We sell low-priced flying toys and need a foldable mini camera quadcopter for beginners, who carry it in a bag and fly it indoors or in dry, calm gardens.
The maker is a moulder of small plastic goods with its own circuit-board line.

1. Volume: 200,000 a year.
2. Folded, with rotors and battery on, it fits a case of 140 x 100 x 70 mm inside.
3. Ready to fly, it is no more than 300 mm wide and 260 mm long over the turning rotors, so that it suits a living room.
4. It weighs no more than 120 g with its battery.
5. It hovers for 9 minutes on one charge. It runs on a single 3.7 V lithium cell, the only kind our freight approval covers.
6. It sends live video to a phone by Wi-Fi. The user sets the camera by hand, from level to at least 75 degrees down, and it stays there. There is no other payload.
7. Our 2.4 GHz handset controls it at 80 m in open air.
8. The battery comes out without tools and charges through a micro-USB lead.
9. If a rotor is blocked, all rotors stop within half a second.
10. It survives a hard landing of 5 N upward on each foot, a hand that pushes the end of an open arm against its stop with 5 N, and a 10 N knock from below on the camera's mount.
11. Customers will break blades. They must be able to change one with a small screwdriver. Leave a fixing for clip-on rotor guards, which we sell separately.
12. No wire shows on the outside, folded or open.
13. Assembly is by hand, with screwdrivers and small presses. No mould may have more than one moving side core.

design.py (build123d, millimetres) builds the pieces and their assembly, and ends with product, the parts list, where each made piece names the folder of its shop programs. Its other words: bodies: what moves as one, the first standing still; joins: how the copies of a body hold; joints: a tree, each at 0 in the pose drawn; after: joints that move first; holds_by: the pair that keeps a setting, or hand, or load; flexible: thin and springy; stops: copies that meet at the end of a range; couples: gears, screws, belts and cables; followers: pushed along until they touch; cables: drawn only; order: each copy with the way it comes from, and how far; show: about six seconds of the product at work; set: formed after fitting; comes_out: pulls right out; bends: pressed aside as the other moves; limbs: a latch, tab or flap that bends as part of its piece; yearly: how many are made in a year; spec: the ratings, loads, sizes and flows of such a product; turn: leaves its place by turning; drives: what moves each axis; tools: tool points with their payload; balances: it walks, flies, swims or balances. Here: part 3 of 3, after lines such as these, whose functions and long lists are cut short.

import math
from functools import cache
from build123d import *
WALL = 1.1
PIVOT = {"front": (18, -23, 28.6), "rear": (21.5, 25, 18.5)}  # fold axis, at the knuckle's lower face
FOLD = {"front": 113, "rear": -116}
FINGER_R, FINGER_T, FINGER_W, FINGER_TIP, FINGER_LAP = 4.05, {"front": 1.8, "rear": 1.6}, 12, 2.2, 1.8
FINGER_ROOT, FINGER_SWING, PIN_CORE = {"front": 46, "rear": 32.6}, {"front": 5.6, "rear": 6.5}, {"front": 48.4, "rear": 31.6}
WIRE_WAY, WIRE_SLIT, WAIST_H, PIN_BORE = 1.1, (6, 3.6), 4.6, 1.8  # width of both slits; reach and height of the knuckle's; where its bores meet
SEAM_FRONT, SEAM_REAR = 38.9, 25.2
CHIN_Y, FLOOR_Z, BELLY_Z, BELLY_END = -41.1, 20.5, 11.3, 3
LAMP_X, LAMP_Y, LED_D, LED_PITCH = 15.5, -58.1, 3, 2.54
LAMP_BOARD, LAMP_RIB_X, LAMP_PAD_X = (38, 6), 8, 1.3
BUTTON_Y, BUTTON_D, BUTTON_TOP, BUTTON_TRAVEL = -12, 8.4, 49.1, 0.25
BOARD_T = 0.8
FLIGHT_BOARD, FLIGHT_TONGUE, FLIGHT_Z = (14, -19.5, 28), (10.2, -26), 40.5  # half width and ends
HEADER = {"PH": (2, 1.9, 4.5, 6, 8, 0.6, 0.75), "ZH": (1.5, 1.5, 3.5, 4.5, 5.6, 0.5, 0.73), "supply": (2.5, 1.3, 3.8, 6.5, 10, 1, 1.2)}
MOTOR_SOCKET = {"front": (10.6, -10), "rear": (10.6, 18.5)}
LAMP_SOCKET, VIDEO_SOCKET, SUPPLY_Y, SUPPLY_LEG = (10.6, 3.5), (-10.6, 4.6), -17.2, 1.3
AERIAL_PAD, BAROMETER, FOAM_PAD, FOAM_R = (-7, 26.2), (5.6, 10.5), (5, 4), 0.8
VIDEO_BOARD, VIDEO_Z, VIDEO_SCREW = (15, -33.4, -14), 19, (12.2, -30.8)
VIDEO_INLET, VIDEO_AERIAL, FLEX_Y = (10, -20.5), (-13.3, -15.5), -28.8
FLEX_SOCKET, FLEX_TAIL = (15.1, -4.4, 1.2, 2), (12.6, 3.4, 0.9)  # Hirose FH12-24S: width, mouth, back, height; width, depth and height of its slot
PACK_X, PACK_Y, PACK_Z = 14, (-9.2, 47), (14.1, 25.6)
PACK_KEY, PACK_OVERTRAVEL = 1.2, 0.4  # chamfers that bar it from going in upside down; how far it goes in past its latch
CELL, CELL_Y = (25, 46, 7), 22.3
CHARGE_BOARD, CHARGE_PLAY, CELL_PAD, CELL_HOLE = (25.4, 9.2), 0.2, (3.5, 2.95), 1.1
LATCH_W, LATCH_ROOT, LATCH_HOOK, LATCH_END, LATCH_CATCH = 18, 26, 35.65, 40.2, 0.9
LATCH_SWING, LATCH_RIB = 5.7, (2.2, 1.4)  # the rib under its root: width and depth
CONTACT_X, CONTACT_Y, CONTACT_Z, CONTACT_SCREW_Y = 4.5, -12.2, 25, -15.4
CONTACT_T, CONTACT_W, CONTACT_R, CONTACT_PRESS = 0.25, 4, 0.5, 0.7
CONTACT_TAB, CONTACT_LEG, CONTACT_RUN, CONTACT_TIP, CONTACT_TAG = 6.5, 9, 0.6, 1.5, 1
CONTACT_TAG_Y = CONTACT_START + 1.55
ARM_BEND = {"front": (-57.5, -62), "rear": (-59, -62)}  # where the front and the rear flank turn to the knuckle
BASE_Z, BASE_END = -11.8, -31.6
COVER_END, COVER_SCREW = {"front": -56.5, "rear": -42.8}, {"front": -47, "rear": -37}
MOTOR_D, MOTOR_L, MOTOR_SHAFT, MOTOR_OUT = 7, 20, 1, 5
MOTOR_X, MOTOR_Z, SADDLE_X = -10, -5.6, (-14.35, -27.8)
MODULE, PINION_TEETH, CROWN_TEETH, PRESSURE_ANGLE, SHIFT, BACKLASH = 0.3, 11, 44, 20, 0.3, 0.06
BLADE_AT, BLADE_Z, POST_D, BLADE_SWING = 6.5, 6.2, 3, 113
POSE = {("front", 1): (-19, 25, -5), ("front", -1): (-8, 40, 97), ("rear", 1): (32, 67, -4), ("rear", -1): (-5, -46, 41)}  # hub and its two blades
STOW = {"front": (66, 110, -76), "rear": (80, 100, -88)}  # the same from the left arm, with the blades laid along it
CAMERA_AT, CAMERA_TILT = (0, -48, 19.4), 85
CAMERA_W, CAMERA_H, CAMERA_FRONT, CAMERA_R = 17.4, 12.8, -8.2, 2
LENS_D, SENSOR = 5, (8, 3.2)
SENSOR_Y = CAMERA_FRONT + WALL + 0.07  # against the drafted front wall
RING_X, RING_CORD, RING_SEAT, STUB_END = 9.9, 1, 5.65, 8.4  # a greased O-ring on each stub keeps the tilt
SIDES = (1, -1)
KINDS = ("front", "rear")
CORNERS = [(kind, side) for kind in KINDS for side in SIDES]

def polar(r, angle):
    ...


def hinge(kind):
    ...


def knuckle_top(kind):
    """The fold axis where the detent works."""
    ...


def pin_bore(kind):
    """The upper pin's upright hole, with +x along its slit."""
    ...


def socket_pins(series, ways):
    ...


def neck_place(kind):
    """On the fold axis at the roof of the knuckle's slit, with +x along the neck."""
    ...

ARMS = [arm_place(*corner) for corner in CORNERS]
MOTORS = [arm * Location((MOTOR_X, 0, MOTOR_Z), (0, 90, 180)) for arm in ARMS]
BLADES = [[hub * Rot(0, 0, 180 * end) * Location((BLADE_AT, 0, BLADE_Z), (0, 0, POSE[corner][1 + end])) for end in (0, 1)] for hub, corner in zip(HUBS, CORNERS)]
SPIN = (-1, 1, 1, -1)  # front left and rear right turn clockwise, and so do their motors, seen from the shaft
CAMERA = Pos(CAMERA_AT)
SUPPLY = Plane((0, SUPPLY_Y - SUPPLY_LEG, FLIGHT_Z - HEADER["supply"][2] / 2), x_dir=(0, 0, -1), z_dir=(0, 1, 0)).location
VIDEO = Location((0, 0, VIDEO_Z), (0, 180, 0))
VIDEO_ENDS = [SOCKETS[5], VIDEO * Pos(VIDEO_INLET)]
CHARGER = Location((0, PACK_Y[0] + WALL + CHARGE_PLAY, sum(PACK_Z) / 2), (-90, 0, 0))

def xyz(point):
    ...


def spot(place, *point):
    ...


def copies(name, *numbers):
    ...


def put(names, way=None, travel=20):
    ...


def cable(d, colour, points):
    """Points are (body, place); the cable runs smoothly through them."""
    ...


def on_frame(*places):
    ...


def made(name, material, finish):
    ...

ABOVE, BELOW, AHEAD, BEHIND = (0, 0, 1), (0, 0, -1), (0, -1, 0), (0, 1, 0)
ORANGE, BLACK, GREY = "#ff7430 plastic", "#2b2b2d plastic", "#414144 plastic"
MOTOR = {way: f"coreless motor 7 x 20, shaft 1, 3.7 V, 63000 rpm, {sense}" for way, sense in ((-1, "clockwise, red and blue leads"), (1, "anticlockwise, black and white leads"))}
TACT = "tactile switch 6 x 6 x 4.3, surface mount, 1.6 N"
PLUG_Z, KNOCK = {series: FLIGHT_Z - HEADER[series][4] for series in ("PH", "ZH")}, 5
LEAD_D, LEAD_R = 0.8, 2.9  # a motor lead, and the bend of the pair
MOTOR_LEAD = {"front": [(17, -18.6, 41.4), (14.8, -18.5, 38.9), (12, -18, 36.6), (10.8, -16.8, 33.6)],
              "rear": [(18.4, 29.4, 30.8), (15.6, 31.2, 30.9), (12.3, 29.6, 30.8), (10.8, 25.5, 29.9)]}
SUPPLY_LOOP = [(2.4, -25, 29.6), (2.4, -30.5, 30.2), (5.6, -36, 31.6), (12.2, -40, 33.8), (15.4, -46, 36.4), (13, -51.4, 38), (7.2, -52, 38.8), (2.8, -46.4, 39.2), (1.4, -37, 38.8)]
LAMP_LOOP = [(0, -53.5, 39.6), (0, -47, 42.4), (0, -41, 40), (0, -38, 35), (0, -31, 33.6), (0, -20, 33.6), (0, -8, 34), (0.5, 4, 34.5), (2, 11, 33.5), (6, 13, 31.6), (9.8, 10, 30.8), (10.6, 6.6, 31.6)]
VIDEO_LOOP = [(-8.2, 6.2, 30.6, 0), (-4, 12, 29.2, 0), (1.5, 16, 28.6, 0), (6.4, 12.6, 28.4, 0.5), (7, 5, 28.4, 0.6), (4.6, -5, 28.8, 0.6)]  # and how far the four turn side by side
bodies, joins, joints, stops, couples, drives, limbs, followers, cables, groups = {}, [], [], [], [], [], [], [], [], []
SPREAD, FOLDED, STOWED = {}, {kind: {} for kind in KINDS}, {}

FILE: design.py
for k, (kind, side) in enumerate(CORNERS):
    n, hand, arm = k + 1, "left" if side > 0 else "right", ARMS[k]
    tag, shell = f"{kind} {hand}", f"{kind.title()} arm {hand}-1"
    base_copy, cover_copy = f"{kind.title()} pod base-{k % 2 + 1}", f"{kind.title()} wire cover {hand}-1"
    blade_copies = copies("Blade clockwise" if SPIN[k] < 0 else "Blade anticlockwise", 1 + k // 2 * 2, 2 + k // 2 * 2)
    can_copy, rotor_copy = (f"{'Motor' if SPIN[k] < 0 else 'Reverse motor'}{part}-{1 + k // 2}" for part in ("", " shaft"))
    pair, outward = (2 * n - 1, 2 * n), xyz(arm.x_axis.direction)
    bodies[f"{tag} arm"] = [shell, base_copy, cover_copy, f"Pod cap-{n}", can_copy, f"Cover screw-{n}", *copies("Bush", *pair), *copies("Pod screw", *pair)]
    bodies[f"{tag} motor"] = [rotor_copy, f"Pinion-{n}"]
    bodies[f"{tag} rotor"] = [f"Rotor shaft-{n}", f"Crown wheel-{n}", f"Hub lower-{n}", f"Hub upper-{n}", *copies("Blade screw", *pair)]
    joins += [[f"Pod cap-{n}", shell, "press"], [f"Bush-{2 * n}", f"Pod cap-{n}", "press"], [f"Bush-{2 * n - 1}", base_copy, "press"], [can_copy, shell, "press"],
              [f"Pinion-{n}", rotor_copy, "press"], [f"Crown wheel-{n}", f"Rotor shaft-{n}", "press"], [f"Hub lower-{n}", f"Rotor shaft-{n}", "press"]]
    x, y, z = PIVOT[kind]
    FOLDED[kind][f"{tag} fold"] = FOLD[kind]
    hub, *swings = (side * stowed - posed for stowed, posed in zip(STOW[kind], POSE[kind, side]))
    STOWED |= {f"{tag} rotor": round(math.remainder(arm.orientation.Z + hub, 360), 1), f"{tag} blade 1": swings[0], f"{tag} blade 2": swings[1]}
    joints += [{"name": f"{tag} fold", "type": "hinge", "on": "frame", "moves": f"{tag} arm", "at": [side * x, y, z], "axis": xyz(hinge(kind).z_dir * side),
                "range": sorted((0, FOLD[kind])), "holds_by": ["Canopy-1", shell]},
               {"name": f"{tag} rotor", "type": "hinge", "on": f"{tag} arm", "moves": f"{tag} rotor", "at": xyz(arm.position), "axis": [0, 0, 1]},
               {"name": f"{tag} motor", "type": "hinge", "on": f"{tag} arm", "moves": f"{tag} motor", "at": xyz(MOTORS[k].position), "axis": outward}]
    stops += [{"joint": f"{tag} fold", "at": 0, "between": [shell, "Lower shell-1" if kind == "front" else "Canopy-1"]},
              {"joint": f"{tag} fold", "at": FOLD[kind], "between": [shell, "Canopy-1" if kind == "front" else "Lower shell-1"]}]
    couples += [{"follows": f"{tag} motor", "drive": f"{tag} rotor", "ratio": CROWN_TEETH / PINION_TEETH, "between": [f"Pinion-{n}", f"Crown wheel-{n}"]}]
    # A rotor lifts its 27 g share at 7200 rpm and 2.2 mN m. At full throttle a 3.7 V cell, less 0.09 ohm of supply and 0.08 of switch, shunt and leads, gives 8800 rpm and 40 g at 1.9 A.
    # Peak is the 2 A to which the processor holds each motor by its shunt; one that takes them at under half duty for 0.3 s is blocked, and all four are switched off.
    drives += [{"joint": f"{tag} rotor", "by": [can_copy, rotor_copy], "rated": 0.0033, "peak": 0.0036, "speed": 52000, "brake": False}]
    for end, copy in enumerate(blade_copies):  # the blades swing freely, and spin throws them out
        name, bent = f"{tag} blade {end + 1}", POSE[kind, side][1 + end]
        bodies[name], SPREAD[name] = [copy], -bent
        joints += [{"name": name, "type": "hinge", "on": f"{tag} rotor", "moves": name, "at": xyz(BLADES[k][end].position), "axis": [0, 0, 1],
                    "range": [-BLADE_SWING - bent, BLADE_SWING - bent], "holds_by": "load", "after": {f"{tag} blade {2 - end}": -POSE[kind, side][2 - end]}}]
    top = knuckle_top(kind)
    xs = sorted((side * (top.X - FINGER_R - FINGER_T[kind] - 0.3), side * (top.X - FINGER_R + 0.2)))
    limbs += [{"name": f"{tag} detent", "of": "Canopy-1", "box": [xyz((xs[0], top.Y - FINGER_W / 2 - 0.3, top.Z - FINGER_LAP - 0.2)), xyz((xs[1], top.Y + FINGER_W / 2 + 0.3, FINGER_ROOT[kind]))],
               "at": xyz((side * (top.X - FINGER_R - FINGER_T[kind] / 2), top.Y, FINGER_ROOT[kind])), "axis": [0, side, 0], "range": [0, FINGER_SWING[kind]]}]
    followers += [{"joint": f"{tag} detent", "between": [f"{tag} detent", shell], "toward": -1}]
    groups += [{"group": f"{tag} cap", "steps": [put(f"Pod cap-{n}"), put(f"Bush-{2 * n}", BELOW, 5)]},
               {"group": f"{tag} wheel", "steps": [put(f"Crown wheel-{n}"), put(f"Rotor shaft-{n}", BELOW)]},
               {"group": f"{tag} motor", "steps": [put([can_copy, rotor_copy]), put(f"Pinion-{n}", outward, 6)]},
               {"group": f"{tag} base", "steps": [put(base_copy), put(f"Bush-{2 * n - 1}", ABOVE, 8)]},
               {"group": f"{tag} arm", "steps": [put(shell), *[put(f"@{tag} {part}", BELOW, 25) for part in ("cap", "wheel", "motor", "base")], put(copies("Pod screw", *pair), BELOW, 10),
                                                 put(cover_copy, BELOW, 8), put(f"Cover screw-{n}", BELOW, 8)]},
               {"group": f"{tag} rotor", "steps": [put(f"Hub lower-{n}"), put(blade_copies, ABOVE, 10), put(f"Hub upper-{n}", ABOVE, 8), put(copies("Blade screw", *pair), ABOVE, 8)]}]
    neck, bore, (px, py) = neck_place(kind), pin_bore(kind), MOTOR_SOCKET[kind]
    for lane, colour in zip((side, -side), ("red", "blue") if SPIN[k] < 0 else ("white", "black")):  # plus on pin 1, minus on pin 2
        apart, low, high = lane * LEAD_D / 2, -LEAD_D, PIN_CORE[kind] - LEAD_D - 0.05  # side by side in the channel, one over the other in the slits
        way = [(MOTOR_X - MOTOR_L + 0.4, 1.4 * lane, MOTOR_Z), (BASE_END - 2, 1.7 * lane, MOTOR_Z), (COVER_SCREW[kind], 2.4 * lane, MOTOR_Z), (COVER_SCREW[kind] - 7, 1.2 * lane, (MOTOR_Z + neck.position.Z + low) / 2),
               *([(ARM_BEND[kind][0], 0.6 * lane - 0.5, neck.position.Z + low)] if kind == "rear" else []), spot(neck, WIRE_SLIT[0], 0, low + apart - 0.05),
               *[spot(neck, LEAD_R + x, 0, low + LEAD_R + z - 0.05) for x, z in (polar(LEAD_R - apart, angle) for angle in (270, 225, 180))]]
        out = [spot(bore, LEAD_R + x, 0, high - LEAD_R + z) for x, z in (polar(LEAD_R + apart * (-1 if kind == "front" else 1), angle) for angle in range(180, -1 if kind == "front" else 89, -45))]
        bend = [(px - apart * z / LEAD_R, py + lane + (LEAD_R + y) * (-1 if kind == "front" else 1), PLUG_Z["PH"] + z) for y, z in (polar(LEAD_R, angle) for angle in range(315 if kind == "front" else 270, 179, -45))]
        run = [(x + apart, y, z + apart) for x, y, z in MOTOR_LEAD[kind]]
        cables += [cable(LEAD_D, colour, [*[(f"{tag} arm", spot(arm, x, side * y, z)) for x, y, z in way], *on_frame(*[(side * x, y, z) for x, y, z in [*out, *run, *bend]])])]

for joint in joints:  # the blades are laid along the arms, and the rear arms fold first
    for kind, first in (("rear", {}), ("front", FOLDED["rear"])):
        if joint["name"] in FOLDED[kind]:
            joint["after"] = {**{name: angle for name, angle in STOWED.items() if first or name.startswith(kind)}, **first}

# Rails and what hangs on them:
#   cell, 3.7 V, 8 A at full throttle and 8.5 A at the motors' limit, cut off by its own board at 10 A: pack terminals -> battery contacts -> two 1.5 leads -> 9 A plug -> flight board J1
#   stop: the power switch toggles the latch U6, which turns the master switch Q6 on and off without the processor; motors, lamps and video hang behind Q6, and U2 goes off with it
#   charger, 5 V, 0.25 A: micro USB socket on the pack's board -> cell, while the pack is out
#   four motors, 3.7 V, held to 2 A each: low-side transistors Q1 to Q4 with flyback diodes, shunts and amplifiers U7 to U10 -> sockets J3 to J6, all with plus on pin 1 -> two 0.8 leads through each arm
#   3.0 V, 60 mA, from U2: processor, radio, inertial sensor, barometer, the shunts' amplifiers, three status lamps
#   nose lamps, 3.7 V, 20 mA: transistor Q5 -> socket J7 -> two 0.8 leads -> lamp board
#   video, 2.5 to 4.2 V, 0.4 A: socket J8 -> four 0.7 leads, plugged at both ends -> video board (buck-boost 3.3 V, then 2.8 V and 1.2 V) -> flat cable -> camera module
for side, colour in zip(SIDES, ("red", "black")):
    tag_y = CONTACT_SCREW_Y + CONTACT_TAG_Y - CONTACT_TAG / 2  # the lead is hooked over the rim of the tag's hole and soldered
    inlet = SUPPLY * Pos(0, -side * HEADER["supply"][0] / 2, -HEADER["supply"][4])
    lamp_y, cell_z = LAMP_SOCKET[1] - side * HEADER["ZH"][0] / 2, sum(PACK_Z) / 2 - CELL_PAD[1]
    cables += [cable(1.5, colour, on_frame((side * CONTACT_X, tag_y, CONTACT_Z + CONTACT_T), (side * 3.6, tag_y - 2.4, CONTACT_Z + 3), *[(side * x, y, z) for x, y, z in SUPPLY_LOOP], spot(inlet, 0, 0, 0))),
               cable(LEAD_D, colour, on_frame((side * LAMP_PAD_X, LAMP_Y + BOARD_T, SEAM_FRONT), *[(x + side * 0.45, y, z) for x, y, z in LAMP_LOOP], (LAMP_SOCKET[0], lamp_y, PLUG_Z["ZH"]))),
               cable(1.3, colour, [("battery", (side * CELL_PAD[0], y, cell_z)) for y in (CELL_Y - CELL[1] / 2, CHARGER.position.Y + BOARD_T)])]
for pin, colour in zip(socket_pins("ZH", 4), ("red", "black", "yellow", "white")):
    (x0, y0, z0), (x1, y1, z1) = (spot(end, 0, pin, -HEADER["ZH"][4]) for end in VIDEO_ENDS)
    cables += [cable(0.7, colour, on_frame((x0, y0, z0), (x0 + 0.6, y0 + 0.3, z0 - 2.2), *[(x + pin * fan, y + pin * (1 - fan), z) for x, y, z, fan in VIDEO_LOOP], (pin / 2, -13, 30),
                                           (-3 + pin / 2, y1 + 2, 31.4), (x1 + 2.4, y1, z1 + 5), (x1 + 0.3, y1, z1 + 2.2), (x1, y1, z1)))]
flex_z, flex_mouth = VIDEO_Z - BOARD_T - FLEX_TAIL[2], FLEX_Y + FLEX_SOCKET[1]
FLEX_LOOP = [(CHIN_Y - 1, 18.4), (CHIN_Y + 1, 18), (-39.2, 16.4), (-39.1, 14.4), (-37.8, 13.1), (-36.5, 14.4), (-36.4, 16.2), (-35.2, flex_z), (flex_mouth, flex_z), (flex_mouth + FLEX_TAIL[1], flex_z)]
aerial = spot(VIDEO, *VIDEO_AERIAL, BOARD_T)
cables += [cable(0.2, "brown", [("camera", spot(CAMERA, 0, SENSOR_Y + SENSOR[1], 0)), ("camera", spot(CAMERA, 0, 0, -0.3)), *on_frame(*[(0, y, z) for y, z in FLEX_LOOP])]),
           cable(0.6, "grey", on_frame((*AERIAL_PAD, FLIGHT_Z), (AERIAL_PAD[0], AERIAL_PAD[1] - 0.9, FLIGHT_Z - 2.6), (-5.6, 22, 36), (-3, -2, 36))),  # 31 mm aerials
           cable(0.6, "grey", on_frame(aerial, (aerial[0], aerial[1] - 0.1, 15.8), (11.8, -16.6, 14.2), (8, -17, 13.6), (-14, -17, 13.6)))]

FLIGHT_SOCKETS, FLIGHT_PLUGS = ([*copies(part.title(), 1, 2, 3, 4), *[f"{name} {part}-1" for name in ("Lamp", "Video", "Supply")]] for part in ("socket", "plug"))

product = {
    "name": "Folding camera quadcopter",
    "yearly": 200000,
    "pieces": {
        **made("Lower shell", "ABS", ORANGE), **made("Canopy", "ABS", ORANGE), **made("Power button", "ABS", ORANGE), **made("Belly", "ABS", BLACK), **made("Visor", "PC", "#382f70 plastic"),
        **{name: piece for kind in ("Front", "Rear") for part in ("arm left", "arm right", "wire cover left", "wire cover right", "pod base") for name, piece in made(f"{kind} {part}", "ABS", BLACK).items()},
        # An acetal pinion runs on a nylon wheel, with a dab of silicone grease
        **made("Pod cap", "ABS", BLACK), **made("Pinion", "acetal (POM)", "white plastic"), **made("Crown wheel", "PA6", "white plastic"), **made("Rotor shaft", "stainless steel 420", "steel"),
        **made("Hub lower", "ABS", BLACK), **made("Hub upper", "ABS", BLACK), **made("Blade clockwise", "PP", GREY), **made("Blade anticlockwise", "PP", GREY),
        **made("Camera bracket", "ABS", BLACK), **made("Camera upper", "ABS", BLACK), **made("Camera lower", "ABS", BLACK), **made("Camera bezel", "ABS", "#e6e6e8 paint"),
        **made("Battery tray", "ABS", BLACK), **made("Bay roof", "ABS", BLACK), **made("Barometer pad", "foam", "black foam"),
        "Battery lid": {"folder": "battery_lid", "material": "ABS", "finish": BLACK, "set": True},
        **{name: piece for board in ("Flight", "Video", "Lamp", "Charge") for name, piece in made(f"{board} board", "FR4", "green plastic").items()},
        **made("Pack terminal", "brass C260", "nickel"),
        "Battery contact": {"folder": "battery_contact", "material": "phosphor bronze", "finish": "nickel", "flexible": True},
        **{name: {"bought": MOTOR[way], "material": "steel, nickel plated", "finish": "nickel", "grams": 3.31} for name, way in (("Motor", -1), ("Reverse motor", 1))},
        **{name: {"bought": MOTOR[way], "material": "stainless steel", "finish": "steel", "grams": 0.18} for name, way in (("Motor shaft", -1), ("Reverse motor shaft", 1))},
        "Bush": {"bought": "oiled sintered bronze bush 1.5 x 3 x 2", "material": "sintered bronze", "finish": "bronze", "grams": 0.07},
        "Cell": {"bought": "lithium polymer pouch cell 702545, 3.7 V, 650 mAh, 20 C, with a 10 A protection board and its thermistor", "material": "foil pouch, lithium polymer", "finish": "silver foil", "grams": 15.5},
        "Camera module": {"bought": "camera module OV2640 with JPEG output, 2.8 V, with lens and 24-way flat cable 30 long", "material": "plastic", "finish": "black plastic", "grams": 0.5},
        "Nose lamp": {"bought": "LED 3", "finish": "#d9a0d4 plastic"},
        "Power switch": {"bought": TACT, "material": "pa6", "finish": "black plastic", "grams": 0.25},
        "Switch plunger": {"bought": TACT, "material": "pom", "finish": "grey plastic", "grams": 0.03},
        **{name: {"bought": bought, "material": "pa66, plated brass", "finish": "white plastic", "grams": grams} for name, bought, grams in (
            ("Socket", "JST PH header B2B-PH-K, 2 ways, 2 A", 0.1), ("Plug", "JST PH plug PHR-2, 2 ways, 2 A", 0.1),
            ("Lamp socket", "JST ZH header B2B-ZR, 2 ways, 1 A", 0.06), ("Lamp plug", "JST ZH plug ZHR-2, 2 ways, 1 A", 0.05),
            ("Video socket", "JST ZH header B4B-ZR, 4 ways, 1 A", 0.11), ("Video plug", "JST ZH plug ZHR-4, 4 ways, 1 A", 0.09),
            ("Supply socket", "keyed right-angle header with 1 mm gold pins, 2 ways, 9 A", 0.25), ("Supply plug", "keyed plug for 1 mm gold pins, 2 ways, 9 A", 0.25),
            ("Camera socket", "flat cable socket Hirose FH12-24S-0.5SH, 24 ways", 0.25))},
        "Friction ring": {"bought": "ORING 4x1", "finish": "black rubber"},
        **{f"{name} screw": {"bought": "TAPPING 1.4x4", "finish": "blackened steel"} for name in ("Blade", "Contact", "Video")},
        **{f"{name} screw": {"bought": "TAPPING 1.4x5", "finish": "blackened steel"} for name in ("Cover", "Board", "Bracket")},
        **{f"{name} screw": {"bought": f"TAPPING 1.4x{length}", "finish": "blackened steel"} for name, length in (("Camera", 6), ("Pod", 7), ("Belly", 8))},
        "Shell screw": {"bought": "TAPPING 1.7x6"},
    },
    "bodies": {"frame": ["Lower shell-1"], **bodies,
               "camera": ["Camera upper-1", "Camera lower-1", "Camera bezel-1", "Camera module-1", *copies("Camera screw", 1, 2)],
               "button": ["Power button-1", "Switch plunger-1"],
               "battery": ["Battery tray-1", "Battery lid-1", "Cell-1", "Charge board-1", *copies("Pack terminal", 1, 2)]},
    "joins": [*joins, ["Barometer pad-1", "Flight board-1", "glue"], ["Power switch-1", "Flight board-1", "solder"],
              *[[socket, "Flight board-1", "solder"] for socket in FLIGHT_SOCKETS], *[[socket, "Video board-1", "solder"] for socket in ("Video socket-2", "Camera socket-1")],
              *[[plug, socket, "press"] for plug, socket in zip(FLIGHT_PLUGS, FLIGHT_SOCKETS)], ["Video plug-2", "Video socket-2", "press"],
              *[[f"Nose lamp-{n}", "Lamp board-1", "solder"] for n in (1, 2)],
              ["Battery lid-1", "Battery tray-1", "weld"], ["Cell-1", "Battery tray-1", "glue"], *[[f"Pack terminal-{n}", "Charge board-1", "solder"] for n in (1, 2)]],
    "joints": [*joints,
               {"name": "camera tilt", "type": "hinge", "on": "frame", "moves": "camera", "at": list(CAMERA_AT), "axis": [1, 0, 0], "range": [0, CAMERA_TILT], "holds_by": ["Friction ring-1", "Camera lower-1"]},
               {"name": "power button", "type": "slide", "on": "frame", "moves": "button", "at": [0, BUTTON_Y, BUTTON_TOP], "axis": [0, 0, -1], "range": [0, BUTTON_TRAVEL], "holds_by": ["Switch plunger-1", "Power switch-1"]},
               {"name": "battery", "type": "slide", "on": "frame", "moves": "battery", "at": [0, CELL_Y, sum(PACK_Z) / 2], "axis": [0, 1, 0], "range": [-PACK_OVERTRAVEL, 56], "comes_out": True,
                "after": {"battery latch": LATCH_SWING}, "holds_by": ["Battery lid-1", "Canopy-1"]}],
    "stops": [*stops, {"joint": "camera tilt", "at": 0, "between": ["Camera upper-1", "Camera bracket-1"]}, {"joint": "camera tilt", "at": CAMERA_TILT, "between": ["Camera lower-1", "Camera bracket-1"]},
              {"joint": "battery", "at": -PACK_OVERTRAVEL, "between": ["Battery tray-1", "Lower shell-1"]}],
    "couples": couples,
    "drives": drives,
    "limbs": [*limbs, {"name": "battery latch", "of": "Battery lid-1", "box": [[-LATCH_W / 2 - 0.3, LATCH_ROOT, PACK_Z[1] - 2], [LATCH_W / 2 + 0.3, LATCH_END + 0.3, PACK_Z[1] + 3]],
                       "at": [0, LATCH_ROOT, PACK_Z[1] - WALL / 2], "axis": [-1, 0, 0], "range": [0, LATCH_SWING]}],
    "followers": followers,
    "bends": [[f"Battery contact-{n}", f"Pack terminal-{n}"] for n in (1, 2)],
    "cables": cables,
    "tools": [{"on": "Camera module-1", "at": spot(CAMERA, 0, CAMERA_FRONT - 1, 0), "payload_kg": 0}],
    "balances": True,

    "order": [*groups,
              {"group": "lamps", "steps": [put("Lamp board-1"), put(copies("Nose lamp", 1, 2), AHEAD, 8), put("Visor-1", AHEAD, 10)]},
              {"group": "flight board", "steps": [put("Flight board-1"), put(["Power switch-1", "Switch plunger-1"], ABOVE, 8), put("Barometer pad-1", ABOVE, 8), put(FLIGHT_SOCKETS, BELOW, 8)]},
              {"group": "canopy", "steps": [put("Canopy-1"), put("Power button-1", BELOW, 35), put("@flight board", BELOW, 35), put(copies("Board screw", 1, 2, 3, 4), BELOW, 30)]},
              {"group": "lower shell", "steps": [put("Lower shell-1"), put(copies("Battery contact", 1, 2), ABOVE, 30), put(copies("Contact screw", 1, 2), ABOVE, 25), put("@lamps", ABOVE, 15)]},
              {"group": "camera face", "steps": [put("Camera lower-1"), put(["Camera module-1", "Camera bezel-1"], ABOVE, 15)]},
              {"group": "camera", "steps": [put("Camera bracket-1"), *[put(f"Friction ring-{n}", (-side, 0, 0), 4) for n, side in enumerate(SIDES, 1)], put("@camera face", BELOW, 20), put("Camera upper-1", ABOVE, 15), put(copies("Camera screw", 1, 2), BELOW, 15)]},
              {"group": "video", "steps": [put("Video board-1"), put("Camera socket-1", BELOW, 5), put("Video socket-2", ABOVE, 5), put("Video plug-2", ABOVE, 8)]},
              {"group": "charger", "steps": [put("Charge board-1"), put(copies("Pack terminal", 1, 2), AHEAD, 5)]},
              {"group": "battery", "steps": [put("Battery tray-1"), put(["Cell-1", "@charger"], ABOVE, 15), put("Battery lid-1", ABOVE, 8)]},
              put("@canopy"), *[put(f"@{kind} {hand} arm", BELOW, 30) for kind in KINDS for hand in ("left", "right")],
              put(FLIGHT_PLUGS[:-1], BELOW, 25), put("Supply plug-1", AHEAD, 8),  # the lower shell lies beside the canopy, on its long leads
              put("Bay roof-1", BELOW, 20), put("@lower shell", BELOW, 40), put(copies("Shell screw", 1, 2, 3, 4), BELOW, 35),  # the video lead's free plug hangs out through the floor
              put("@camera", BELOW, 20), put(copies("Bracket screw", 1, 2), BELOW, 15),
              put("@video", BELOW, 20), put(copies("Video screw", 1, 2), BELOW, 15),  # then the flat cable goes into its socket, which lies open from below
              {"put": ["Belly-1"], "turn": {"at": [0, BELLY_END, BELLY_Z + WALL], "axis": [1, 0, 0], "angle": 12}, "path": [[0, -2.2, -0.4], [0, 0, -18]]},
              put(copies("Belly screw", 1, 2), BELOW, 15),
              *[put(f"@{kind} {hand} rotor", ABOVE, 12) for kind in KINDS for hand in ("left", "right")],
              put("@battery", BEHIND, 58)],
    "show": [{"move": {name: angle for name, angle in STOWED.items() if name.startswith("rear")}, "seconds": 0.3}, {"move": FOLDED["rear"], "seconds": 0.6},
             {"move": STOWED, "seconds": 0.3}, {"move": FOLDED["front"], "seconds": 0.6}, {"move": dict.fromkeys(FOLDED["front"], 0), "seconds": 0.6},
             {"move": {name: 0 for name in STOWED if name.startswith("front")}, "seconds": 0.2}, {"move": dict.fromkeys(FOLDED["rear"], 0), "seconds": 0.6},
             {"move": {"power button": BUTTON_TRAVEL}, "seconds": 0.2}, {"light": True, "move": {"power button": 0, **SPREAD}, "seconds": 0.4},
             {"move": {**{drive["joint"]: 1080 * way for drive, way in zip(drives, SPIN)}, "camera tilt": CAMERA_TILT}, "seconds": 2.4, "steady": True}],
    # The loads are a knock under the camera, a hand that opens an arm against its stop, and a hard landing on each foot; the watts are those of hover.
    "spec": {"loads": [{"on": "Camera bracket-1", "newtons": 2 * KNOCK, "way": list(ABOVE), "at": spot(CAMERA, RING_X, 0, 0)},
                       *[{"joint": name, "newtons": KNOCK} for kind in KINDS for name in FOLDED[kind]],
                       *[{"on": f"{kind.title()} pod base-{n}", "newtons": KNOCK, "way": list(ABOVE)} for kind in KINDS for n in (1, 2)]],
             "grams": 95, "volts": 3.7, "watts": 14, "run_hours": 0.15},
}
